We sell motion parts by catalogue to laboratories, colleges and small workshops that build their own linear positioning stages. They need a brushless linear motor for short, quick moves, such as scanning a sample or indexing a part. Its fixed and moving parts never touch: the customer's stage supplies rails, position scale, end stops and amplifier.

Motion must stay smooth at creeping speed, and the motor must not pull the carriage onto its light rails. It runs all day, indoors and dry. The amplifier needs a signal when the motor overheats, and metal on the moving part needs an earth. We expect to sell 400 a year.

| Need | Target or limit |
|---|---|
| Force along the travel | 20.8 N continuous, 83.3 N peak |
| Three-phase amplifier | 1.89 A rms continuous, 7.55 A rms peak; bus 340 V DC at most |
| Speed, nothing attached | 3 m/s |
| Load, moved level | 1 kg at 15 m/s² or more, continuously |
| Travel | 60 mm or more |
| Heat into the carriage | 51 W at most |
| Moving part with cable | 150 g at most |
| Cable | 0.6 m or more, leaving parallel to the travel |
| Length and width, without cable | 180 × 25 mm at most |
| Carriage error without contact | 0.3 mm sideways, 0.5 mm up or down |
| Hand pushing on the moving part's far edge | 100 N |
| Carriage | face 37.5 mm above the base; eight M3 at 16 mm pitch in rows 15 mm apart, or four M3 a side at 16 mm pitch, 3.5 mm below the face |
| Stage base | five M3 crosswise at 32 mm pitch, 3.5 mm up, or two M3 from below, 48 mm apart, entering 6 mm at most |
| Optional sensor module | two M2, 11 mm apart, at the cable end; tongue 18 × 4.5 mm |

# The design

**What the motor has to withstand**

Three cases size it: 20.8 N all day, which is a heat problem; 83.3 N in bursts; and a 100 N hand on the bare moving part. A fourth, the pull between magnets, follows from the layout.

**1. A copper blade between two magnet rows**

An iron-cored winding over one magnet row gives more force for its size. But 0.7 T on a 92 × 14.5 mm iron face pulls with 0.7²/(2µ₀) × 1,334 mm² = 260 N, twelve times the continuous force, and the teeth cog. The brief rules out both. I use an ironless winding in a U of two facing magnet rows.

Moving the magnets would spare the cable from flexing. Six poles, enough to cover the winding, need 12 magnets at 7.1 g and about 140 g of steel: 225 g against a limit of 150 g. So the winding moves; I call it the forcer.

**2. Ten poles at 16 mm pitch**

The blade is 4.2 mm thick in a 5.9 mm gap, so 0.85 mm is clear on each side. Across that gap the mid-plane field is 1/cosh(π × 2.95/16) = 0.85 of its value at the magnets. At 8 mm pitch it would be 0.57. At 32 mm pitch each plate carries twice the flux and needs twice the thickness, which makes the track 28.4 mm wide, over the limit.

Nine poles leave 144 − 92 = 52 mm of travel, too little. Ten leave 160 − 92 = 68 mm; at either end the outermost leg then stands only 0.2 mm past the last magnet.

The magnets are N45SH blocks, 14 × 14.5 × 4.75 mm, for an estimated 0.7 T at mid-gap.

**3. Thirty coil legs in one plane**

Coils side by side, three to every four poles, would make a plain blade with no foot. Their pitch is 21.3 mm, and three phases need a multiple of three. Six take 128 mm, and with 60 mm of travel the track exceeds 180 mm. Three take only 64 mm and leave the rest of the forcer idle.

I overlap the phases instead: five coils each, in rows stepped by 5.33 mm, with legs every 2.67 mm except near the ends. The middle row is flat. The outer rows are saddles whose end turns bend out past the flat legs. This gives an I section with a foot 10.8 mm wide, which cannot pass between the magnets, so the forcer enters from an open end.

- **Force:** I estimate 11.4 T mm of field along a leg, fringe included. The rows have 470, 480 and 480 conductors and a pitch factor of 0.966, so ½ × 2.67 A × 1,430 × 0.0114 × 0.966 = 21 N. The margin over 20.8 N is nearly nil.
- **Heat:** five coils of 0.65 ohm make 3.25 ohms a phase, or 4.6 at 125 °C; 3 × 1.89² × 4.6 = 49 W.
- **Voltage:** about 9 V per m/s between lines makes 27 V at 3 m/s, far below the bus.

**4. A track that holds its gap against 390 N**

Facing rows attract with 0.7²/(2µ₀) × 2,030 mm² = 396 N, a little less with the magnets' rounded edges; I take 390 N. In a one-piece U, the second row would have to be glued inside the slot against that pull. Two plates on a spacer let each row cure in the open.

- **Plate thickness, 3.2 mm:** half a magnet's flux, 0.7 T × 7 mm, over 3.2 mm gives 1.5 T, before leakage between neighbouring magnets. At 2.4 mm it would be 2.0 T, and the steel would saturate.
- **Bending:** the magnets' middle is 15 mm above the spacer. The moment of 5,830 N mm on the 130 mm of plate left between the screw pockets gives 26 MPa, and the top edge closes by about 0.01 mm.
- **Screws:** four M3 a side sit 2.9 mm below the spacer's edge and need 5,830/2.9/4 = 500 N each. At 1 N m each clamps with about 1,670 N.
- **Location:** the spacer's ground width of 15.6 mm sets the gap. Two dowels a side, one in a short slot, place each plate 0.2 mm above the base, so the track stands on the spacer alone.

**5. A head that is frame, heat path and earth**

The head is an aluminium channel, 92 × 22 × 7 mm. The upper end turns and the connection board lie in its 11 mm channel; the carriage threads are in its legs. The board and its liner insulate the 0.8 mm roof, so much of the heat must cross the resin into the legs. A bay in the front leg takes the cable and the earth screw, and the rear leg is cut away for the sensor module.

The peak force puts 83.3 N/(92 × 4.2 mm) = 0.2 MPa of shear in the blade. The hand's 100 N at the far edge acts 22.3 mm below the blade's root; if only 40 mm of length carries it, 2,230/(40 × 4.2²/6) = 19 MPa. The notch at the 0.4 mm root fillet and the resin's strength when hot must still be worked in.

**6. Insulation, overheating and the cable**

- Glass prepreg, 0.5 mm thick, covers both faces of the blade. Resin fills the rest, with at least 0.2 mm between phases.
- All thirty coil ends lap onto the board's underside. Its top is bonded to the head through 0.25 mm of aramid paper.
- A 130 °C thermistor in a sleeve proved at 4 kV sits deep in the blade. I estimate a hottest turn below 152 °C when it trips; the resin is class F, 155 °C. Those 3 K are less than a bead's usual ±5 K tolerance, so a bead of closer tolerance or a higher resin class must be chosen.
- At peak current the loss is 16 times higher, about 780 W, which heats 50 g of copper by some 40 K a second. The thermistor is too slow for that, so the amplifier's I²t limit must cover bursts.
- The 4.8 mm cable is 750 mm long. A brass sleeve crimped on its jacket anchors it in the resin.

**Making, at 400 a year**

- Side plates and spacer: mild steel, milled, ground and nickel plated. Milling needs no dedicated press tool at this number.
- Head: 6061-T6, milled and anodised, with threads and earth seat masked.
- Coils: self-bonding flat wire, wound on arbors and bonded there, so no bobbin takes up room.
- Connection board: etched FR4. Glass and liner: cut from the roll.
- Blade and foot: epoxy poured under vacuum, to leave no voids round a 340 V winding. The mould's cheeks part sideways, hence 1° of draft on foot and shoulder.
- Bought: magnets, adhesive, dowels, screws, thermistor and sleeve, earth tag, crimp sleeve, cable, resin.

**Assembly and service**

1. Press the dowels into the spacer. Glue ten magnets to each plate, poles alternating.
2. Screw on the first plate, then the second in a fixture that holds back the pull.
3. Stand the flat coils on the board and add the saddles from both sides, soldering each coil before the next.
4. Solder the cable, add the thermistor, and cure the glass on the legs in a hot press.
5. Fit liner and head, then earth tag and screw. Close the mould, pour and cure.
6. Slide the forcer in from one end and screw the carriage to it.

A cast forcer cannot be repaired; it is replaced whole.

**Check against the brief**

| Target | Verdict |
|---|---|
| 20.8 N continuous, 83.3 N peak | To be tested, at both ends of travel too; about 21 N and 84 N calculated |
| Amplifier's current and bus | Current used in full; insulation at 340 V to be tested |
| 3 m/s bare | Met by calculation: 20.8 N on 0.13 kg over 34 mm gives 3.3 m/s |
| 1 kg at 15 m/s² | Met if the rated force is reached: 20.8/1.13 = 18 m/s² |
| Travel 60 mm | Met, 68 mm |
| Heat 51 W | To be tested, with the winding temperature; 49 W calculated at 125 °C, a margin of only 4 %; 138 °C gives 51 W, so the winding's rise must be calculated first |
| Moving part 150 g | Met, about 130 g |
| Cable 0.6 m, parallel | Met, 0.75 m; a type rated for all-day flexing has yet to be specified |
| 180 × 25 mm | Met, 160 × 22 mm at both ends of travel |
| Carriage error | Met at nominal sizes: 0.85 mm sideways, 0.8 mm up, 1.3 mm down; tolerances must be summed against the 0.3 mm left upwards |
| 100 N hand | To be tested, with the resin's bond to the head; 19 MPa calculated |
| Smooth, no pull on rails | No iron core in the forcer; ripple to be tested |
| Overheat signal, earth | Signal for lasting overloads only, trip point to be tested; earth met by a core, tag and screw on the head's bare metal |
| Carriage, base and module fixings | Met: M3 on 16 × 15 mm, 16 mm at the sides, 32 mm crosswise, 48 mm below; M2 11 mm apart, step 18 × 4.5 mm |
| 400 a year | Suits the processes chosen |

I accept thirty hand-soldered coil ends a motor. Besides the open points named above, three need work: almost no force margin, so the field along the legs must be computed, and a stronger magnet grade chosen if it falls short; 0.5 mm of wall between the carriage threads and the channel, and 0.2 mm at the channel's bevelled mouth, which need a tightening limit; and threads that run through the head, so a carriage screw entering more than 7 mm comes out towards the track: they must be made blind.

design.py (build123d, millimetres) builds the pieces and their assembly, and ends with product, the parts list, where each made piece names the folder of its shop programs. Its other words: bodies: what moves as one, the first standing still; joins: how the copies of a body hold; joints: a tree, each at 0 in the pose drawn; cables: drawn only; order: each copy with the way it comes from, and how far; show: about six seconds of the product at work; stands: false if it is held, hung or bolted down; mounted: what a wall, door or bench holds; hosted: borne by the machine named in part_of; part_of: the larger machine; in_place: wound, tied or threaded where it sits; yearly: how many are made in a year; spec: the ratings, loads, sizes and flows of such a product; drives: what moves each axis; tools: tool points with their payload.

FILE: design.py
"""Ironless U-channel linear servo motor: a 92 mm forcer, without the optional Hall module, in a 160 mm magnet track.

x runs along the travel, and the forcer's cable end points to -x. The two links never touch: the host machine guides the forcer.
"""

import functools
import itertools
import math

from build123d import *


# Motor
WIDTH = 22
HEIGHT = 37.5  # at work, where the host's guide holds the forcer 1.3 clear of the track that it would lie on
POLE_PITCH = 16
AIR_GAP = 5.9
RATED_N, PEAK_N, RATED_AMPS = 20.8, 83.3, 1.89
M3, M3_PITCH, M3_CLEAR = 3, 0.5, 3.4  # ISO metric coarse
M2, M2_PITCH, M2_CLEAR = 2, 0.4, 2.2

# Track
POLES = 10
TRACK_L, TRACK_H = POLES * POLE_PITCH, 29.2
PLATE_T, PLATE_BEVEL = 3.2, 0.3
PLATE_LIFT = 0.2  # the track stands on its spacer alone
HOLE_Z = 3.5
POCKET_W, POCKET_DEPTH = 6.7, 2
MOUNT_X = [k * 2 * POLE_PITCH for k in range(-2, 3)]  # the host's M3 screws pass right through
SCREW_X = [x + POLE_PITCH for x in MOUNT_X[:-1]]
SPACER_L, SPACER_W, SPACER_H = TRACK_L - 0.8, WIDTH - 2 * PLATE_T, 6.4
BASE_HOLE_X, BASE_THREAD = [-24, 24], 6  # for the host's M3 screws from below, which may enter this far and no further
DOWEL_X, DOWEL_D, DOWEL_L = 72, 3, 8  # two pins a side, ISO 2338 m6, locate each plate on the spacer
DOWEL_OUT = 2  # each stands out this far whatever its length, clear of its seat's floor
DOWEL_PRESS, DOWEL_SLIP, DOWEL_DEPTH, DOWEL_SLOT = 2.98, 3.05, 2.4, 0.6  # reamed in the spacer; blind in the plates, where one is a short slot
BOND_T = 0.1
MAGNET_L, MAGNET_H, MAGNET_T, MAGNET_R = 14, 14.5, (SPACER_W - AIR_GAP) / 2 - BOND_T, 0.7
MAGNET_DROP = 0.6  # below the plates' top
MAGNET_X = [(k - (POLES - 1) / 2) * POLE_PITCH for k in range(POLES)]
MAGNET_Y, MAGNET_Z = (AIR_GAP + MAGNET_T) / 2, TRACK_H - MAGNET_DROP - MAGNET_H / 2
TRACK_SCREW = dict(d=M3, length=6, head_d=5.7, head_h=1.65)  # ISO 7380 head, 0.35 under the mounting face; at 1 N m it holds three times the magnets' leverage
SCREW_THREAD = 6  # in the spacer, from each side

# Head. The forcer's sizes count from its own middle in x and y, and from the track's base in z.
FORCER_AT = 2  # its place along the track
FORCER_L, HEAD_H, HEAD_BEVEL = 92, 7, 0.2
FREE_END, CABLE_END = FORCER_L / 2, -FORCER_L / 2
STROKE = TRACK_L - FORCER_L
HEAD_Z = HEIGHT - HEAD_H
TOP_HOLES = [(FREE_END - k * POLE_PITCH, y) for k in range(1, 5) for y in (-7.5, 7.5)]  # M3 on a 16 x 15 grid, for the host's carriage
SIDE_HOLE_X = [FREE_END - (k + 0.5) * POLE_PITCH for k in range(4)]  # M3, on both sides
SIDE_HOLE_Z = HEIGHT - 3.5
SIDE_THREAD, SIDE_DRILL = 3.8, 4.7
HALL_SEAT_X, HALL_SEAT_Y = [CABLE_END + 3, CABLE_END + 14], WIDTH / 2 - 2.5  # for the Hall module's M2 screws
HALL_SEAT_W, HALL_SEAT_DEPTH = 4.8, 1.2
HALL_STEP_L, HALL_STEP_Z = 18, HEIGHT - 2.5  # for that module's tongue
CHANNEL_W, CHANNEL_Z, CHANNEL_BEVEL = 11, HEIGHT - 0.8, 0.3  # takes the upper end turns, and guides the board by its edges
KEYWAY_X, KEYWAY_Y, KEYWAY_W, KEYWAY_R = CABLE_END + 22, 7.2, 4, 1.2  # in the rear leg, for the board's key
BAY_X, EARTH_BAY_X, BAY_Y, BAY_R = CABLE_END + 19, CABLE_END + 25, -10, 1.75  # the cable's bays in the front leg
EARTH_X, EARTH_Y, EARTH_Z = CABLE_END + 22.3, -7.7, 32.8  # the earth screw's seat
EARTH_THREAD, EARTH_DRILL = 3.3, 4
EARTH_SCREW = dict(d=M2, length=3, head_d=4, head_h=1.6)  # ISO 7045
TAG_RING, TAG_T, TAG_L, TAG_W, TAG_EYE = 4.2, 0.3, 9, 2.2, 1  # solder tag M2

# Blade
BLADE_T = 4.2
FOOT_W, FOOT_Z0, FOOT_Z1 = 10.8, 7.8, 13.3  # holds the lower end turns; it hangs clear even when the head lies on the plates
FOOT_R, DRAFT = 0.4, 1
FOOT_COVER = 0.55  # of resin under the end turns
SHOULDER = 0.3  # the resin stands this far below the head, to cover the upper end turns

# Connection board
# Every joint is a lap on its underside, beside the flat coils; its top is smooth, and bonded to the channel's ceiling by the liner.
LINER_T = 0.25  # aramid paper, adhesive on both faces, cut to the board's outline
BOARD_T, BOARD_PLAY, BOARD_R = 0.8, 0.1, 0.8  # its play on each side, in the channel and in the keyway
BOARD_Z, BOARD_Y, BOARD_X = CHANNEL_Z - LINER_T - BOARD_T, CHANNEL_W / 2 - BOARD_PLAY, FREE_END - 2
TAB_X0, TAB_X1, TAB_Y = CABLE_END + 6.5, BAY_X - 0.6, BAY_Y + 0.3  # its tab reaches into the cable's bay
NECK_Y = -4  # beside the cable's jacket
KEY_X0, KEY_X1, KEY_Y = KEYWAY_X - KEYWAY_W / 2 + BOARD_PLAY, KEYWAY_X + KEYWAY_W / 2 - BOARD_PLAY, KEYWAY_Y + BOARD_R
BOARD_CORNERS = [(-BOARD_X, NECK_Y), (TAB_X0, NECK_Y), (TAB_X0, TAB_Y), (TAB_X1, TAB_Y), (TAB_X1, -BOARD_Y), (BOARD_X, -BOARD_Y),
                 (BOARD_X, BOARD_Y), (KEY_X1, BOARD_Y), (KEY_X1, KEY_Y), (KEY_X0, KEY_Y), (KEY_X0, BOARD_Y), (-BOARD_X, BOARD_Y)]
LAP_L = 1.8  # of each coil lead, tinned and lying on its pad

# In a field of 0.7 T it gives 9 V s/m and 6.5 ohms between lines, and the rated force at 1.9 A, for a loss of 49 W when hot.
WIRE_T, WIRE_W = 0.3, 0.4  # flat self-bonding magnet wire, class 180, over its enamel; the copper is 0.27 x 0.37
FLATWISE_R, EDGEWISE_R = 2 * WIRE_T, 2 * WIRE_W  # no bend is tighter inside than the mandrels that IEC 60317-0-2 proves the enamel on
LEAD_R, RISE_R = EDGEWISE_R + WIRE_W / 2, FLATWISE_R + WIRE_T / 2  # to the middle of one wire
COIL_OHMS = 0.65
COIL_SPAN = POLE_PITCH * 5 / 6
COIL_GAP = 0.2  # of resin at least, between two phases
ROW_X, ROW_STEP = [k * POLE_PITCH for k in range(-2, 3)], POLE_PITCH / 3

# Flat coils, the middle row: 47 turns, since their longer legs meet more of the field
FLAT_LAYERS, FLAT_TURNS = 6, 8  # wound flatwise; turns side by side in a layer
FLAT_W, FLAT_T = FLAT_LAYERS * WIRE_T, FLAT_TURNS * WIRE_W  # a leg, along and across the travel
FLAT_Z0 = FOOT_Z0 + FOOT_COVER
FLAT_Z, FLAT_H = (FLAT_Z0 + BOARD_Z) / 2, BOARD_Z - FLAT_Z0 - FLAT_W  # it stands against bare laminate; height between the middles of its end turns
FLAT_R = FLATWISE_R + FLAT_W / 2  # to the middle of the bundle
FIRST_Y, FACE_Y, FLAT_LAP_Y = (FLAT_T - WIRE_W) / 2, (FLAT_T + WIRE_W) / 2, FLAT_T / 2 + 0.8  # a wire in the rear turn, against the rear face, on its pad
INNER_Z, OUTER_Z = (FLAT_H - FLAT_W + WIRE_T) / 2, (FLAT_H + FLAT_W - WIRE_T) / 2  # a wire in the first layer, and in the last
# The corners of the start lead and of the finish lead, from the coil to the end of the lap
FLAT_LEADS = [[(-5.1, FACE_Y, INNER_Z), (-2.4, FACE_Y, INNER_Z), (-2.4, FLAT_LAP_Y, OUTER_Z), (0.2, FLAT_LAP_Y, OUTER_Z)],
              [(5.2, FIRST_Y, OUTER_Z), (4.7, FIRST_Y, OUTER_Z), (3.7, FLAT_LAP_Y, OUTER_Z), (1.4, FLAT_LAP_Y, OUTER_Z)]]
FLAT_LAPS = [(lead[-1][0] + way * LAP_L / 2, FLAT_LAP_Y) for lead, way in zip(FLAT_LEADS, (-1, 1))]

# Saddle coils, the two outer rows: 48 turns, with both end turns bent out
SADDLE_LAYERS, SADDLE_TURNS = 8, 6
SADDLE_W, SADDLE_T = SADDLE_LAYERS * WIRE_T, SADDLE_TURNS * WIRE_W
SADDLE_Z0, SADDLE_Z1 = FLAT_Z0 + FLAT_W + COIL_GAP, BOARD_Z - 2 * LEAD_R - WIRE_W / 2  # it passes through the flat coils' windows
SADDLE_Z, SADDLE_H = (SADDLE_Z0 + SADDLE_Z1) / 2, SADDLE_Z1 - SADDLE_Z0 - SADDLE_T
CORNER_R, SADDLE_R = FLATWISE_R + SADDLE_W / 2, EDGEWISE_R + SADDLE_T / 2  # to the middle of the bundle
SADDLE_OUT = SADDLE_R + CORNER_R  # how far its end turns stand out
SADDLE_SET = (FLAT_T - SADDLE_T) / 2  # its legs lie against the glass cloth of the far face
# Start and finish each turn up to the board in a U: the middle of the lap, and the side that the lead comes from
SADDLE_LAPS = [(2, -SADDLE_OUT + side * (SADDLE_W - WIRE_T) / 2) for side in (1, -1)]
LEAD_SIDES = (-1, 1)

# Each phase's row: step along x, place in y and z, turn about z, laps
ROWS = {"U": (ROW_STEP, SADDLE_SET, SADDLE_Z, 0, SADDLE_LAPS), "V": (0, 0, FLAT_Z, 0, FLAT_LAPS), "W": (-ROW_STEP, -SADDLE_SET, SADDLE_Z, 180, SADDLE_LAPS)}

# Glass cloth: pressed on the legs from both sides, it makes the winding one stiff slab, as thick as the blade, which the mould's cheeks centre
CLOTH_L, CLOTH_H, CLOTH_T, CLOTH_R = 91, 16, (BLADE_T - FLAT_T) / 2, 1

# Thermistor: a sleeved bead deep in the blade, between the first legs of U and V
# It sees 83 to 97 per cent of the hottest turn's rise, so it trips before that passes 152 C, whichever phase carries the current.
BEAD_D, BEAD_L, BEAD_Z = 1.8, 3.5, 17
BEAD_LEAD_D, BEAD_LEAD_L, BEAD_LEAD_PITCH = 0.3, 4.5, 0.9
CAP_D, CAP_L, CAP_WALL = 2.8, 14, 0.5  # the sleeve is shrunk over bead, leads and joints, and 7 up the cores' insulation
BEAD_X = ROW_X[0] + ROW_STEP - (COIL_SPAN + SADDLE_W + CAP_D) / 2
SENSOR_Z, SENSOR_R = 32.8, 3  # its cores bend out to the front above the cloth

# Power cable
CABLE_D, CABLE_Y, CABLE_Z = 4.8, -7, 33.8
CABLE_OUT, FLYING_L, FLYING_SPREAD = 14, 5, 1.3  # it is 750 long and ends in flying leads; drawn cut short
JACKET_X = CABLE_END + 6  # the jacket is cast in this far
SLEEVE_D, SLEEVE_L, SLEEVE_X = 5.2, 4, CABLE_END + 1.5  # crimped on the jacket, it anchors the cable in the resin
FAN_X = JACKET_X + 4.5  # the cores have spread by here
CORE_D, SENSOR_CORE_D = 1.1, 0.7  # 0.34 and 0.08 mm2, in thin-wall ETFE
LAY_R, LAY_ANGLES = 1.05, {"V": 150, "U": 85, "W": 20, "T1": -35, "T2": -78, "PE": -145}  # the cores lie in a ring inside the shield
LAY = {name: (CABLE_Y + LAY_R * math.cos(math.radians(a)), CABLE_Z + LAY_R * math.sin(math.radians(a))) for name, a in LAY_ANGLES.items()}
CORE_Z = BOARD_Z - CORE_D / 2
CORE_PAD_L, CORE_PAD_W, CORE_PAD_PITCH = 3, 0.9, 1.7
CORE_PAD_X, CORE_PAD_Y = FAN_X + CORE_PAD_L / 2, {phase: TAB_Y + 1.15 + k * CORE_PAD_PITCH for k, phase in enumerate("VUW")}
ALONG, ACROSS, DOWN = (1, 0, 0), (0, 1, 0), (0, 0, -1)
# Each core: its diameter, and the points and directions of its way from the jacket's end to its joint
CORES = {
    **{phase: (CORE_D, [((x, y, CORE_Z), ALONG) for x in (FAN_X, CORE_PAD_X)]) for phase, y in CORE_PAD_Y.items()},
    "PE": (CORE_D, [((x, EARTH_Y, EARTH_Z + CORE_D / 2), ALONG) for x in (FAN_X, EARTH_X - TAG_L + TAG_W)]),
    **{name: (SENSOR_CORE_D, [((x, -SENSOR_R, SENSOR_Z), ACROSS), ((x, 0, SENSOR_Z - SENSOR_R), DOWN), ((x, 0, BEAD_Z + BEAD_LEAD_L - 0.5), DOWN)])
       for name, x in (("T1", BEAD_X - BEAD_LEAD_PITCH / 2), ("T2", BEAD_X + BEAD_LEAD_PITCH / 2))},
}

ON_BASE = (Align.CENTER, Align.CENTER, Align.MIN)
HANGING = (Align.CENTER, Align.CENTER, Align.MAX)


def make_side_plate():
    """The back iron of one magnet row. Its magnet face is y = 0, its outside y = -PLATE_T."""
    outside = Plane.XZ.offset(PLATE_T)
    with BuildPart() as plate:
        with Locations((0, -PLATE_T / 2, PLATE_LIFT)):
            Box(TRACK_L, PLATE_T, TRACK_H - PLATE_LIFT, align=ON_BASE)
        chamfer(plate.edges().group_by(Axis.Y)[0] + plate.edges().group_by(Axis.Y)[-1], PLATE_BEVEL)
        with BuildSketch(outside):  # pockets for the screw heads, open to the lower edge
            with Locations([(x, 0) for x in MOUNT_X + SCREW_X]):
                SlotCenterToCenter(2 * HOLE_Z, POCKET_W, rotation=90)
        extrude(amount=-POCKET_DEPTH, mode=Mode.SUBTRACT)
        with Locations(outside), Locations([(x, HOLE_Z) for x in MOUNT_X + SCREW_X]):
            Hole(M3_CLEAR / 2)
        with BuildSketch(Plane.XZ):  # seats for the dowels
            with Locations((DOWEL_X, HOLE_Z)):
                Circle(DOWEL_SLIP / 2)
            with Locations((-DOWEL_X, HOLE_Z)):
                SlotCenterToCenter(DOWEL_SLOT, DOWEL_SLIP)
        extrude(amount=DOWEL_DEPTH, mode=Mode.SUBTRACT)
    return plate.part


def make_spacer():
    """The bar between the plates; its ground width sets the air gap."""
    front = Plane.XZ.offset(SPACER_W / 2)
    with BuildPart() as spacer:
        Box(SPACER_L, SPACER_W, SPACER_H, align=ON_BASE)
        with Locations(front), Locations([(x, HOLE_Z) for x in MOUNT_X]):
            Hole(M3_CLEAR / 2)
        with Locations(front), Locations([(x, HOLE_Z) for x in SCREW_X]):
            Hole((M3 - M3_PITCH) / 2)
        with Locations([Location((x, side * SPACER_W / 2, HOLE_Z), (-90 * side, 0, 0)) for side in (-1, 1) for x in SCREW_X]):
            Cylinder(M3 / 2, SCREW_THREAD, align=HANGING, mode=Mode.SUBTRACT)
        with Locations(front), Locations([(side * DOWEL_X, HOLE_Z) for side in (-1, 1)]):
            Hole(DOWEL_PRESS / 2)
        with Locations([(x, 0, 0) for x in BASE_HOLE_X]):  # the thread ends inside the bar, so an over-long screw jams 1.8 short of the foot
            Cylinder(M3 / 2, BASE_THREAD, align=ON_BASE, mode=Mode.SUBTRACT)
            Hole((M3 - M3_PITCH) / 2)
    return spacer.part


def make_dowel():
    with BuildPart() as dowel:
        Cylinder(DOWEL_D / 2, DOWEL_L, align=ON_BASE)
        chamfer(dowel.edges().filter_by(GeomType.CIRCLE), DOWEL_D / 10)
    return dowel.part


def make_magnet_adhesive():
    """The bond line of one magnet row, spread over the plate's face from the spacer up."""
    with BuildPart() as bed:
        with Locations((0, BOND_T / 2, SPACER_H)):
            Box(SPACER_L, BOND_T, TRACK_H - PLATE_BEVEL - SPACER_H, align=ON_BASE)
    return bed.part


def make_magnet():
    """North is its +y face."""
    with BuildPart() as magnet:
        Box(MAGNET_L, MAGNET_T, MAGNET_H)
        fillet(magnet.edges(), MAGNET_R)
    return magnet.part


def pan_screw(d, length, head_d, head_h):
    """A pan head screw with a cross recess; the shank points to -z."""
    tip, rim, crown = d / 8, (head_d / 2, head_h * 0.45), (head_d / 4, head_h)
    with BuildPart() as screw:
        with BuildSketch(Plane.XZ):
            with BuildLine():
                Polyline(rim, (head_d / 2, 0), (d / 2, 0), (d / 2, tip - length), (d / 2 - tip, -length), (0, -length), (0, head_h), crown)
                TangentArc(crown, rim, tangent=(1, 0))
            make_face()
        revolve(axis=Axis.Z)
        for wing in (Plane.XZ, Plane.YZ):
            with BuildSketch(wing):
                Polygon((-d / 2, head_h), (-d / 6, head_h / 4), (d / 6, head_h / 4), (d / 2, head_h), align=None)
            extrude(amount=d / 9, both=True, mode=Mode.SUBTRACT)
    return screw.part


def make_track_screw():
    return pan_screw(**TRACK_SCREW)


def head_room():
    """The room for the resin in the head, and all that lies below it: the channel with its lead-in, the keyway and the cable's two bays."""
    with BuildPart(mode=Mode.PRIVATE) as room:
        with BuildSketch() as channel:
            Rectangle(FORCER_L, CHANNEL_W)
            SlotCenterPoint((KEYWAY_X, KEYWAY_Y / 2), (KEYWAY_X, KEYWAY_Y), KEYWAY_W)
            fillet([corner for corner in channel.vertices() if abs(corner.X - KEYWAY_X) < KEYWAY_W and corner.Y < CHANNEL_W / 2 + KEYWAY_R], KEYWAY_R)
        extrude(amount=CHANNEL_Z)
        with BuildSketch(Plane.YZ) as mouth:
            Rectangle(CHANNEL_W + 2 * CHANNEL_BEVEL, HEAD_Z + CHANNEL_BEVEL, align=(Align.CENTER, Align.MIN))
            chamfer(mouth.vertices().group_by(Axis.Y)[-1], CHANNEL_BEVEL)
        extrude(amount=FORCER_L / 2, both=True)
        with Locations((CABLE_END, CHANNEL_W / 2, 0)):  # the Hall module's step stays free
            Box(HALL_STEP_L, CHANNEL_BEVEL, CHANNEL_Z, align=Align.MIN, mode=Mode.SUBTRACT)
        for end, ceiling in ((BAY_X, CHANNEL_Z), (EARTH_BAY_X, EARTH_Z)):
            with BuildSketch() as bay:
                with Locations((CABLE_END, BAY_Y)):
                    Rectangle(end - CABLE_END, -BAY_Y, align=Align.MIN)
                fillet(bay.vertices().group_by(Axis.X)[-1].sort_by(Axis.Y)[0], BAY_R)
            extrude(amount=ceiling)
    return room.part


def make_head():
    """The channel that carries the mounting threads and leads the winding's heat to the host's carriage."""
    room = head_room()
    with BuildPart() as head:
        with Locations((0, 0, HEAD_Z)):
            Box(FORCER_L, WIDTH, HEAD_H, align=ON_BASE)
        chamfer(head.edges().group_by(Axis.Z)[0] + head.edges().group_by(Axis.Z)[-1], HEAD_BEVEL)
        add(room, mode=Mode.SUBTRACT)
        with Locations((CABLE_END, 0, HEAD_Z)):
            Box(HALL_STEP_L, WIDTH / 2, HALL_STEP_Z - HEAD_Z, align=Align.MIN, mode=Mode.SUBTRACT)
        with BuildSketch(Plane.XY.offset(HEIGHT)):  # the Hall screws' seats, open to the rear
            for x in HALL_SEAT_X:
                SlotCenterPoint((x, WIDTH / 2), (x, HALL_SEAT_Y), HALL_SEAT_W)
        extrude(amount=-HALL_SEAT_DEPTH, mode=Mode.SUBTRACT)
        with Locations([(x, HALL_SEAT_Y, HEIGHT) for x in HALL_SEAT_X]):
            Hole(M2_CLEAR / 2)
        with Locations([(x, y, HEIGHT) for x, y in TOP_HOLES]):
            Hole(M3 / 2)
        with Locations([Location((x, side * WIDTH / 2, SIDE_HOLE_Z), (-90 * side, 0, 0)) for side in (-1, 1) for x in SIDE_HOLE_X]):
            Cylinder(M3 / 2, SIDE_THREAD, align=HANGING, mode=Mode.SUBTRACT)
            Cylinder((M3 - M3_PITCH) / 2, SIDE_DRILL, align=HANGING, mode=Mode.SUBTRACT)
        with Locations((EARTH_X, EARTH_Y, EARTH_Z)):
            Cylinder(M2 / 2, EARTH_THREAD, align=ON_BASE, mode=Mode.SUBTRACT)
            Cylinder((M2 - M2_PITCH) / 2, EARTH_DRILL, align=ON_BASE, mode=Mode.SUBTRACT)
    return head.part


def board_outline():
    with BuildSketch(mode=Mode.PRIVATE) as outline:
        Polygon(*BOARD_CORNERS, align=None)
        fillet(outline.vertices(), BOARD_R)
    return outline.sketch


def make_head_liner():
    """Insulates the board's top from the head, and bonds the two."""
    outline = board_outline()
    with BuildPart() as liner:
        extrude(outline, amount=LINER_T)
    return liner.part


def make_connection_board():
    """Carries the coils and locates them in the head. It joins each row in series and the three rows in star; the phase cores are soldered under its tab."""
    outline = board_outline()
    with BuildPart() as board:
        extrude(outline, amount=BOARD_T)
    return board.part


def race_track(height, width):
    """A coil's outline, drawn flat: both legs and both end turns."""
    with BuildSketch(mode=Mode.PRIVATE) as outline:
        RectangleRounded(COIL_SPAN + width, height + width, FLATWISE_R + width)
        RectangleRounded(COIL_SPAN - width, height - width, FLATWISE_R, mode=Mode.SUBTRACT)
    return outline.sketch


def saddle_lead(lap, side):
    """The corners of a saddle coil's lead, from the end turn on that side to the end of its lap."""
    (x, y), top = lap, (SADDLE_H + SADDLE_T) / 2
    turn, end = x - side * (LAP_L / 2 + LEAD_R), x + side * LAP_L / 2
    return [(end, y, top), (turn, y, top), (turn, y, top + 2 * LEAD_R), (end, y, top + 2 * LEAD_R)]


@functools.cache
def make_flat_coil():
    """A coil of the middle row, drawn as the bundle of its turns."""
    outline = race_track(FLAT_H, FLAT_W)
    with BuildPart() as coil:
        with BuildSketch(Plane.XZ):
            add(outline)
        extrude(amount=FLAT_T / 2, both=True)
        for corners, radius in zip(FLAT_LEADS, (RISE_R, LEAD_R)):
            with BuildLine() as lead:
                FilletPolyline(*corners, radius=radius)
            with BuildSketch(Plane.YZ.offset(corners[0][0])):
                with Locations(corners[0][1:]):
                    Rectangle(WIRE_W, WIRE_T)
            sweep(path=lead.wire())
    return coil.part


@functools.cache
def make_saddle_coil():
    """A coil of an outer row, drawn as the bundle of its turns: both end turns are bent out to -y."""
    plan = race_track(4 * SADDLE_OUT, SADDLE_W)
    with BuildPart() as coil:
        with BuildSketch(Plane.YZ):  # seen along the travel
            with Locations((-2 * SADDLE_OUT, 0)):
                RectangleRounded(4 * SADDLE_OUT + SADDLE_T, SADDLE_H + SADDLE_T, EDGEWISE_R + SADDLE_T)
                RectangleRounded(4 * SADDLE_OUT - SADDLE_T, SADDLE_H - SADDLE_T, EDGEWISE_R, mode=Mode.SUBTRACT)
        extrude(amount=POLE_PITCH / 2, both=True)
        with BuildSketch():  # seen from above
            with Locations((0, SADDLE_OUT)):
                add(plan)
        extrude(amount=SADDLE_H, both=True, mode=Mode.INTERSECT)
        for (x, y), side in zip(SADDLE_LAPS, LEAD_SIDES):
            with BuildSketch(Plane.XZ.offset(-y)):  # a lead's U
                with Locations((x + side * LAP_L / 2, (SADDLE_H + SADDLE_T) / 2 + LEAD_R)):
                    SlotCenterToCenter(2 * LAP_L, 2 * LEAD_R + WIRE_W)
                    SlotCenterToCenter(2 * LAP_L, 2 * LEAD_R - WIRE_W, mode=Mode.SUBTRACT)
                with Locations((x + side * (LAP_L / 2 + COIL_SPAN / 2), 0)):
                    Rectangle(COIL_SPAN, 2 * SADDLE_H, mode=Mode.SUBTRACT)
            extrude(amount=WIRE_T / 2, both=True)
    return coil.part


def coil_places(*phases):
    return [Location((x + step, y, z), (0, 0, turn)) for step, y, z, turn, _ in map(ROWS.get, phases) for x in ROW_X]


def lap_places(phase):
    """(start, finish) of each coil of a phase, as (x, y) on the board, from the cable end on."""
    return [[tuple((place * Location(lap)).position)[:2] for lap in ROWS[phase][-1]] for place in coil_places(phase)]


def make_glass_cloth():
    """One face of the blade."""
    with BuildPart() as cloth:
        with BuildSketch():
            RectangleRounded(CLOTH_L, CLOTH_H, CLOTH_R)
        extrude(amount=CLOTH_T)
    return cloth.part


def make_thermistor():
    with BuildPart() as bead:
        Cylinder(BEAD_D / 2, BEAD_L)
        fillet(bead.edges().filter_by(GeomType.CIRCLE), BEAD_D / 3)
        with Locations([(side * BEAD_LEAD_PITCH / 2, 0, 0) for side in (-1, 1)]):
            Cylinder(BEAD_LEAD_D / 2, BEAD_LEAD_L, align=ON_BASE)
    return bead.part


def make_thermistor_sleeve():
    """A closed cap, as shrunk: the reinforced insulation between the sensor's circuit and the winding."""
    with BuildPart() as cap:
        Cylinder(CAP_D / 2, CAP_L, align=ON_BASE)
        fillet(cap.edges().sort_by(Axis.Z)[0], CAP_WALL)
        with Locations((0, 0, CAP_WALL)):
            Cylinder(CAP_D / 2 - CAP_WALL, CAP_L, align=ON_BASE, mode=Mode.SUBTRACT)
    return cap.part


def make_earth_tag():
    eye = TAG_L - TAG_W / 2
    with BuildPart() as tag:
        with BuildSketch():
            Circle(TAG_RING / 2)
            SlotCenterPoint((eye / 2, 0), (0, 0), TAG_W)
            Circle(M2_CLEAR / 2, mode=Mode.SUBTRACT)
            with Locations((eye, 0)):
                Circle(TAG_EYE / 2, mode=Mode.SUBTRACT)
        extrude(amount=TAG_T)
    return tag.part


def make_earth_screw():
    return pan_screw(**EARTH_SCREW)


def make_crimp_sleeve():
    with BuildPart() as sleeve:
        Cylinder(SLEEVE_D / 2, SLEEVE_L, align=ON_BASE)
        Hole(CABLE_D / 2)
    return sleeve.part


CLOTH_PLACES = [Location((0, side * FLAT_T / 2, SADDLE_Z), (-90 * side, 0, 0)) for side in (-1, 1)]
BOARD_PLACE = Location((0, 0, BOARD_Z))
LINER_PLACE = Location((0, 0, CHANNEL_Z - LINER_T))
BEAD_PLACE = Location((BEAD_X, 0, BEAD_Z))
CAP_PLACE = Location((BEAD_X, 0, BEAD_Z - BEAD_L / 2 - CAP_WALL))
TAG_PLACE = Location((EARTH_X, EARTH_Y, EARTH_Z), (0, 180, 0))
SLEEVE_PLACE = Location((SLEEVE_X, CABLE_Y, CABLE_Z), (0, 90, 0))


def winding_room():
    """The room that the coils take up. Where the turns cross over, a flat coil's lower end turn and a saddle coil's upper one are one wire thicker."""
    flat, saddle = race_track(FLAT_H, FLAT_W), race_track(4 * SADDLE_OUT, SADDLE_W)
    with BuildPart() as flat_crossing:
        with BuildSketch(Plane.XZ):
            add(flat)
            split(bisect_by=Plane.XZ.offset(FLAT_H / 2 - FLAT_R))
        extrude(amount=(FLAT_T + WIRE_W) / 2, both=True)
    with BuildPart() as saddle_crossing:
        with BuildSketch(Plane.XY.offset(SADDLE_H / 2)):
            with Locations((0, SADDLE_OUT)):
                add(saddle)
            split(bisect_by=Plane.XZ.offset(SADDLE_R))
        extrude(amount=(SADDLE_T + WIRE_W) / 2, both=True)
    return ([place * part for place in coil_places("V") for part in (make_flat_coil(), flat_crossing.part)]
            + [place * part for place in coil_places("U", "W") for part in (make_saddle_coil(), saddle_crossing.part)])


def core_way(name):
    return [((JACKET_X, *LAY[name]), ALONG), *CORES[name][1]]


def wiring_room():
    """The room that the cable, its cores, the sleeved thermistor and the earth tag take up."""
    bed = 0.05  # round things are bedded this far in what they lie against
    with BuildPart() as wiring:
        with Locations((CABLE_END, CABLE_Y, CABLE_Z)):
            Cylinder(CABLE_D / 2, JACKET_X - CABLE_END, rotation=(0, 90, 0), align=ON_BASE)
        with Locations(SLEEVE_PLACE):
            Cylinder(SLEEVE_D / 2, SLEEVE_L, align=ON_BASE)
        with Locations(CAP_PLACE):
            Cylinder((CAP_D + bed) / 2, CAP_L, align=ON_BASE)
        for name, (d, _) in CORES.items():
            with BuildLine() as way:
                for (a, a_way), (b, b_way) in itertools.pairwise(core_way(name)):
                    Spline(a, b, tangents=[a_way, b_way])
            with BuildSketch(Plane.YZ.offset(JACKET_X)):
                with Locations(LAY[name]):
                    Circle((d + bed) / 2)
            sweep(path=way.wire())
        with Locations((EARTH_X, EARTH_Y, EARTH_Z)):
            Cylinder(EARTH_SCREW["head_d"] / 2, TAG_T + EARTH_SCREW["head_h"], align=HANGING)
    return [*wiring.solids(), TAG_PLACE * make_earth_tag()]


def forcer_section():
    """The forcer's outline across the travel, as (y, z): head, shoulder, blade and foot, with draft for two cheeks that part along y."""
    lean = math.tan(math.radians(DRAFT))
    with BuildSketch(mode=Mode.PRIVATE) as section:
        with BuildLine():
            Polyline((0, HEIGHT), (WIDTH / 2, HEIGHT), (WIDTH / 2, HEAD_Z), (CHANNEL_W / 2, HEAD_Z),
                     (CHANNEL_W / 2 - SHOULDER, HEAD_Z - SHOULDER), (BLADE_T / 2, HEAD_Z - SHOULDER - lean * (CHANNEL_W - BLADE_T) / 2),
                     (BLADE_T / 2, FOOT_Z1), (FOOT_W / 2, FOOT_Z1 - lean * (FOOT_W - BLADE_T) / 2),
                     (FOOT_W / 2, FOOT_Z0 + lean * FOOT_W / 2), (0, FOOT_Z0))
            mirror(about=Plane.YZ)
        make_face()
        fillet([corner for corner in section.vertices() if abs(corner.X) > BLADE_T / 4 and corner.Y < HEAD_Z - SHOULDER - 0.01], FOOT_R)
    return section.sketch


def make_potting_resin():
    """Blade, foot and the head's filling: liquid epoxy, poured under vacuum round the wired winding. The mould is screwed to the head, and closes on the glass cloth."""
    room, section = head_room(), forcer_section()
    embedded = [*winding_room(), *wiring_room(), BOARD_PLACE * make_connection_board(), LINER_PLACE * make_head_liner(),
                *(place * make_glass_cloth() for place in CLOTH_PLACES)]
    with BuildPart() as resin:
        with BuildSketch(Plane.YZ):
            add(section)
        extrude(amount=FORCER_L / 2, both=True)
        add(room, mode=Mode.INTERSECT)
        add(embedded, mode=Mode.SUBTRACT)
    return resin.part


def cable(d, finish, *way):
    """A cable on the forcer that passes each point in the direction given."""
    return {"d": d, "finish": finish, "through": [["forcer", [x + FORCER_AT, y, z], list(direction)] for (x, y, z), direction in way]}


def core(name, finish):
    """One core, from its flying end through the jacket to its solder joint."""
    y, z = LAY[name]
    flying = (CABLE_END - CABLE_OUT - FLYING_L, CABLE_Y + FLYING_SPREAD * (y - CABLE_Y), CABLE_Z + FLYING_SPREAD * (z - CABLE_Z))
    return cable(CORES[name][0], finish, (flying, ALONG), ((CABLE_END - CABLE_OUT, y, z), ALONG), *core_way(name))


def copies(name, first, last):
    return [f"{name}-{k}" for k in range(first, last + 1)]


if __name__ == "__main__":
    side_plate, magnet_adhesive, magnet, track_screw = make_side_plate(), make_magnet_adhesive(), make_magnet(), make_track_screw()
    dowel, flat_coil, saddle_coil, glass_cloth = make_dowel(), make_flat_coil(), make_saddle_coil(), make_glass_cloth()
    front, rear = Location((0, -SPACER_W / 2, 0)), Location((0, SPACER_W / 2, 0), (0, 0, 180))
    forcer = Location((FORCER_AT, 0, 0))
    assembly = Compound(children=[
        Location((0, 0, 0)) * make_spacer(),  # Spacer-1
        *[Location((x, side * (SPACER_W / 2 + DOWEL_OUT), HOLE_Z), (90 * side, 0, 0)) * dowel for side in (-1, 1) for x in (-DOWEL_X, DOWEL_X)],  # Dowel
        front * side_plate,  # Side plate-1
        rear * side_plate,  # Side plate-2
        front * magnet_adhesive,  # Magnet adhesive-1
        rear * magnet_adhesive,  # Magnet adhesive-2
        *[Location((x, side * MAGNET_Y, MAGNET_Z), (0, 0, 180 * (k % 2))) * magnet for side in (-1, 1) for k, x in enumerate(MAGNET_X)],  # Magnet
        *[Location((x, side * (WIDTH / 2 - POCKET_DEPTH), HOLE_Z), (-90 * side, 0, 0)) * track_screw for side in (-1, 1) for x in SCREW_X],  # Track screw
        forcer * make_head(),  # Head-1
        forcer * LINER_PLACE * make_head_liner(),  # Head liner-1
        forcer * make_potting_resin(),  # Potting resin-1
        *[forcer * place * flat_coil for place in coil_places("V")],  # Flat coil
        *[forcer * place * saddle_coil for place in coil_places("U", "W")],  # Saddle coil
        *[forcer * place * glass_cloth for place in CLOTH_PLACES],  # Glass cloth
        forcer * BOARD_PLACE * make_connection_board(),  # Connection board-1
        forcer * BEAD_PLACE * make_thermistor(),  # Thermistor-1
        forcer * CAP_PLACE * make_thermistor_sleeve(),  # Thermistor sleeve-1
        forcer * TAG_PLACE * make_earth_tag(),  # Earth tag-1
        forcer * TAG_PLACE * Location((0, 0, TAG_T)) * make_earth_screw(),  # Earth screw-1
        forcer * SLEEVE_PLACE * make_crimp_sleeve(),  # Crimp sleeve-1
    ])

FLAT_COILS, FRONT_COILS, REAR_COILS = copies("Flat coil", 1, 5), copies("Saddle coil", 1, 5), copies("Saddle coil", 6, 10)
COILS = FLAT_COILS + FRONT_COILS + REAR_COILS
CAST_IN = ["Head-1", "Head liner-1", *COILS, *copies("Glass cloth", 1, 2), "Connection board-1", "Thermistor sleeve-1", "Earth tag-1", "Earth screw-1", "Crimp sleeve-1"]
MAGNET_ROWS = {1: copies("Magnet", 1, POLES), 2: copies("Magnet", POLES + 1, 2 * POLES)}
LEFT, RIGHT = -STROKE / 2 - FORCER_AT, STROKE / 2 - FORCER_AT
MAGNET_PULL = 390  # newtons between the two rows at most; 230 with the field that strays

product = {
    "name": "Ironless U-channel linear servo motor",
    "yearly": 400,
    "part_of": "linear positioning stage",
    "stands": False,
    "mounted": ["Spacer-1"],
    "pieces": {
        "Side plate": {"folder": "side_plate", "material": "mild steel S235", "finish": "matt nickel"},
        "Spacer": {"folder": "spacer", "material": "mild steel S235", "finish": "matt nickel"},
        "Dowel": {"bought": "ISO2338 3x8"},
        "Magnet adhesive": {"bought": "structural epoxy resin, black", "material": "epoxy resin", "finish": "#1c1d20 plastic", "grams": 0.4},  # drawn as cured
        "Magnet": {"bought": "block magnet 14 x 14.5 x 4.75, NdFeB N45SH, magnetised through its thickness, black epoxy coat",
                   "material": "neodymium", "finish": "#1c1d20 paint", "grams": 7.1},
        "Track screw": {"bought": "low pan head screw M3 x 6, head 5.7 x 1.65, class 8.8, cross recess, zinc plated, with thread-locking patch",
                        "material": "steel", "finish": "zinc steel", "grams": 0.6,
                        "threads": [{"male": True, "d": M3, "pitch": M3_PITCH, "from": [0, 0, 0], "to": [0, 0, -TRACK_SCREW["length"]]}]},
        "Head": {"folder": "head", "material": "aluminium 6061-T6", "finish": "#2e2f38 anodised"},
        "Head liner": {"folder": "head_liner", "material": "card", "finish": "#e6dcc0 paper"},  # aramid paper, adhesive on both faces
        # Only the liquid is bought: the maker casts it round the winding under vacuum, in a mould of two cheeks and two end plates
        "Potting resin": {"bought": "ceramic-filled epoxy potting resin, class F, black, 2.3 g/cm3", "material": "epoxy resin", "finish": "#2e2f38 plastic", "grams": 22},
        "Flat coil": {"folder": "flat_coil", "material": "copper", "finish": "copper"},
        "Saddle coil": {"folder": "saddle_coil", "material": "copper", "finish": "copper"},
        "Glass cloth": {"folder": "glass_cloth", "material": "fabric", "finish": "#2e2f38 plastic"},  # woven E-glass, pre-impregnated with black epoxy
        "Connection board": {"folder": "connection_board", "material": "FR4", "finish": "green"},
        "Thermistor": {"bought": "PTC thermistor bead for windings, 100 ohm, switching at 130 C", "material": "ceramic", "finish": "blue plastic", "grams": 0.03},
        "Thermistor sleeve": {"bought": "heat-shrink end cap 2.8 x 14, two walls, adhesive lined, 175 C, proof 4 kV", "material": "PVDF", "finish": "black plastic", "grams": 0.1},
        "Earth tag": {"bought": "solder tag M2, straight", "material": "brass, tinned", "finish": "tinned", "grams": 0.06},
        "Earth screw": {"bought": "ISO7045 M2x3", "material": "stainless steel 304"},
        "Crimp sleeve": {"bought": "cable crimp sleeve 5.2 x 4, brass", "material": "brass", "finish": "brass", "grams": 0.1},
    },
    "bodies": {"track": [], "forcer": ["Potting resin-1", "Thermistor-1", *CAST_IN]},
    "joins": [
        *[[dowel, "Spacer-1", "press"] for dowel in copies("Dowel", 1, 4)],
        *[[f"Magnet adhesive-{row}", part, "glue"] for row, magnets in MAGNET_ROWS.items() for part in (f"Side plate-{row}", *magnets)],
        *[[coil, "Connection board-1", "solder"] for coil in COILS],  # both leads of each
        *[["Glass cloth-1", coil, "glue"] for coil in FLAT_COILS + REAR_COILS],
        *[["Glass cloth-2", coil, "glue"] for coil in FLAT_COILS + FRONT_COILS],
        *[["Thermistor sleeve-1", part, "glue"] for part in ("Thermistor-1", "Saddle coil-1")],
        *[["Head liner-1", part, "glue"] for part in ("Connection board-1", "Head-1")],
        *[["Potting resin-1", part, "glue"] for part in CAST_IN],  # the resin is cast round them and bonds as it cures
    ],
    "joints": [{"name": "travel", "type": "slide", "on": "track", "moves": "forcer", "at": [FORCER_AT, 0, MAGNET_Z], "axis": [1, 0, 0],
                "range": [LEFT, RIGHT], "hosted": True}],
    "drives": [{"joint": "travel", "by": ["Magnet-6", "Flat coil-3"], "rated": RATED_N, "peak": PEAK_N, "speed": 3000, "brake": False}],
    "tools": [{"on": "Head-1", "at": [FORCER_AT, 0, HEIGHT], "payload_kg": 1}],
    # Supply: the host's three-phase amplifier, on a bus of 340 V DC at most; 1.89 A rms continuous, 7.55 A rms peak.
    # Motor: amplifier > cores U, V, W > pads J1 of the connection board > five coils in series a phase > star point on the board.
    # Thermistor: the amplifier's fault input (5 V, 1 mA) > core T1 > bead > core T2. It guards against a lasting overload; the amplifier's I2t limit times the peaks.
    # Earth: core PE > tag > screw > bare seat in the head. The shield is earthed at the amplifier, the track through its mounting screws.
    # Stop: the host's button switches the amplifier's torque off. The motor has no brake, encoder or fan, and this one no Hall sensors.
    "cables": [
        cable(CABLE_D, "black rubber", *[((x, CABLE_Y, CABLE_Z), ALONG) for x in (CABLE_END - CABLE_OUT, JACKET_X)]),
        *[core(phase, "black plastic") for phase in ROWS],
        core("PE", "dark green plastic"),
        *[core(name, "dark grey plastic") for name in ("T1", "T2")],
    ],
    "order": [
        {"put": ["Spacer-1"]},
        {"put": copies("Dowel", 1, 2), "from": [0, -1, 0], "travel": 15},  # by a recessed punch that stops on the spacer's side
        {"put": copies("Dowel", 3, 4), "from": [0, 1, 0], "travel": 15},  # likewise, on an anvil that is relieved for the first two
        *[step for row, side in ((1, -1), (2, 1)) for step in (
            {"group": f"magnet row {row}", "steps": [
                {"put": [f"Side plate-{row}"]},
                {"put": [f"Magnet adhesive-{row}"], "in_place": "poured"},  # spread with a blade
                {"put": MAGNET_ROWS[row], "from": [0, -side, 0], "travel": 20}]},  # placed by a comb, poles alternating
            {"put": [f"@magnet row {row}"], "from": [0, side, 0], "travel": 30},  # onto the dowels, in a fixture that holds back the magnets' pull
            {"put": copies("Track screw", 4 * row - 3, 4 * row), "from": [0, side, 0], "travel": 15})],
        {"group": "sensor", "steps": [{"put": ["Thermistor-1"]}, {"put": ["Thermistor sleeve-1"], "from": [0, 0, -1], "travel": 20}]},  # soldered to its cores first
        {"group": "forcer", "steps": [
            {"put": ["Connection board-1"]},  # pads up, on a jig that takes it by its key
            *[{"put": [coil], "from": [0, 0, -1], "travel": 30} for coil in FLAT_COILS],  # one coil at a time, its two laps soldered in the open
            *[{"put": [coil], "from": [0, side, 0], "travel": 20} for row, side in ((FRONT_COILS, -1), (REAR_COILS, 1)) for coil in row],  # soldered from the side
            {"put": ["Crimp sleeve-1"], "from": [-1, 0, 0], "travel": 15},  # it comes crimped on the cable, whose phase cores are soldered now
            {"put": ["@sensor"], "from": [0, -1, 0], "travel": 15},
            {"put": ["Glass cloth-1"], "from": [0, -1, 0], "travel": 35},
            {"put": ["Glass cloth-2"], "from": [0, 1, 0], "travel": 35},  # both are cured on the legs in a hot press, while a nest holds the lower end turns
            {"put": ["Head liner-1"], "from": [0, 0, 1], "travel": 15},
            {"put": ["Head-1"], "from": [0, 0, 1], "travel": 25},  # over the board's edges and key, until its ceiling seats on the liner
            {"put": ["Earth tag-1"], "from": [0, 0, -1], "travel": 30},
            {"put": ["Earth screw-1"], "from": [0, 0, -1], "travel": 30},
            {"put": ["Potting resin-1"], "in_place": "poured"}]},
        {"put": ["@forcer"], "from": [-1, 0, 0], "travel": 135},  # through an open end, since the foot can't pass the gap
    ],
    "show": [
        {"move": {"travel": RIGHT}, "seconds": 1},
        {"move": {"travel": LEFT}, "seconds": 1.4},
        *[{"move": {"travel": LEFT + k * STROKE / 4}, "seconds": 0.5} for k in range(1, 5)],
        {"move": {"travel": LEFT}, "seconds": 0.7},
        {"move": {"travel": 0}, "seconds": 1},
    ],
    "spec": {
        "size": [TRACK_L, WIDTH, HEIGHT], "grams": 580, "volts": 340, "watts": 51,  # the amplifier's bus; the winding's loss at rated force
        "mates": [["Head-1", "M3"], ["Spacer-1", "M3"]],
        "loads": [{"on": "Potting resin-1", "newtons": PEAK_N, "way": [1, 0, 0], "at": [FORCER_AT, 0, MAGNET_Z]},
                  {"on": "Potting resin-1", "newtons": 100, "way": [0, 1, 0], "at": [FORCER_AT, -FOOT_W / 2, (FOOT_Z0 + FOOT_Z1) / 2]},  # a hand on the foot
                  *[{"on": f"Side plate-{row}", "newtons": MAGNET_PULL, "way": [0, -side, 0], "at": [0, side * SPACER_W / 2, MAGNET_Z]} for row, side in ((1, -1), (2, 1))]],
    },
}
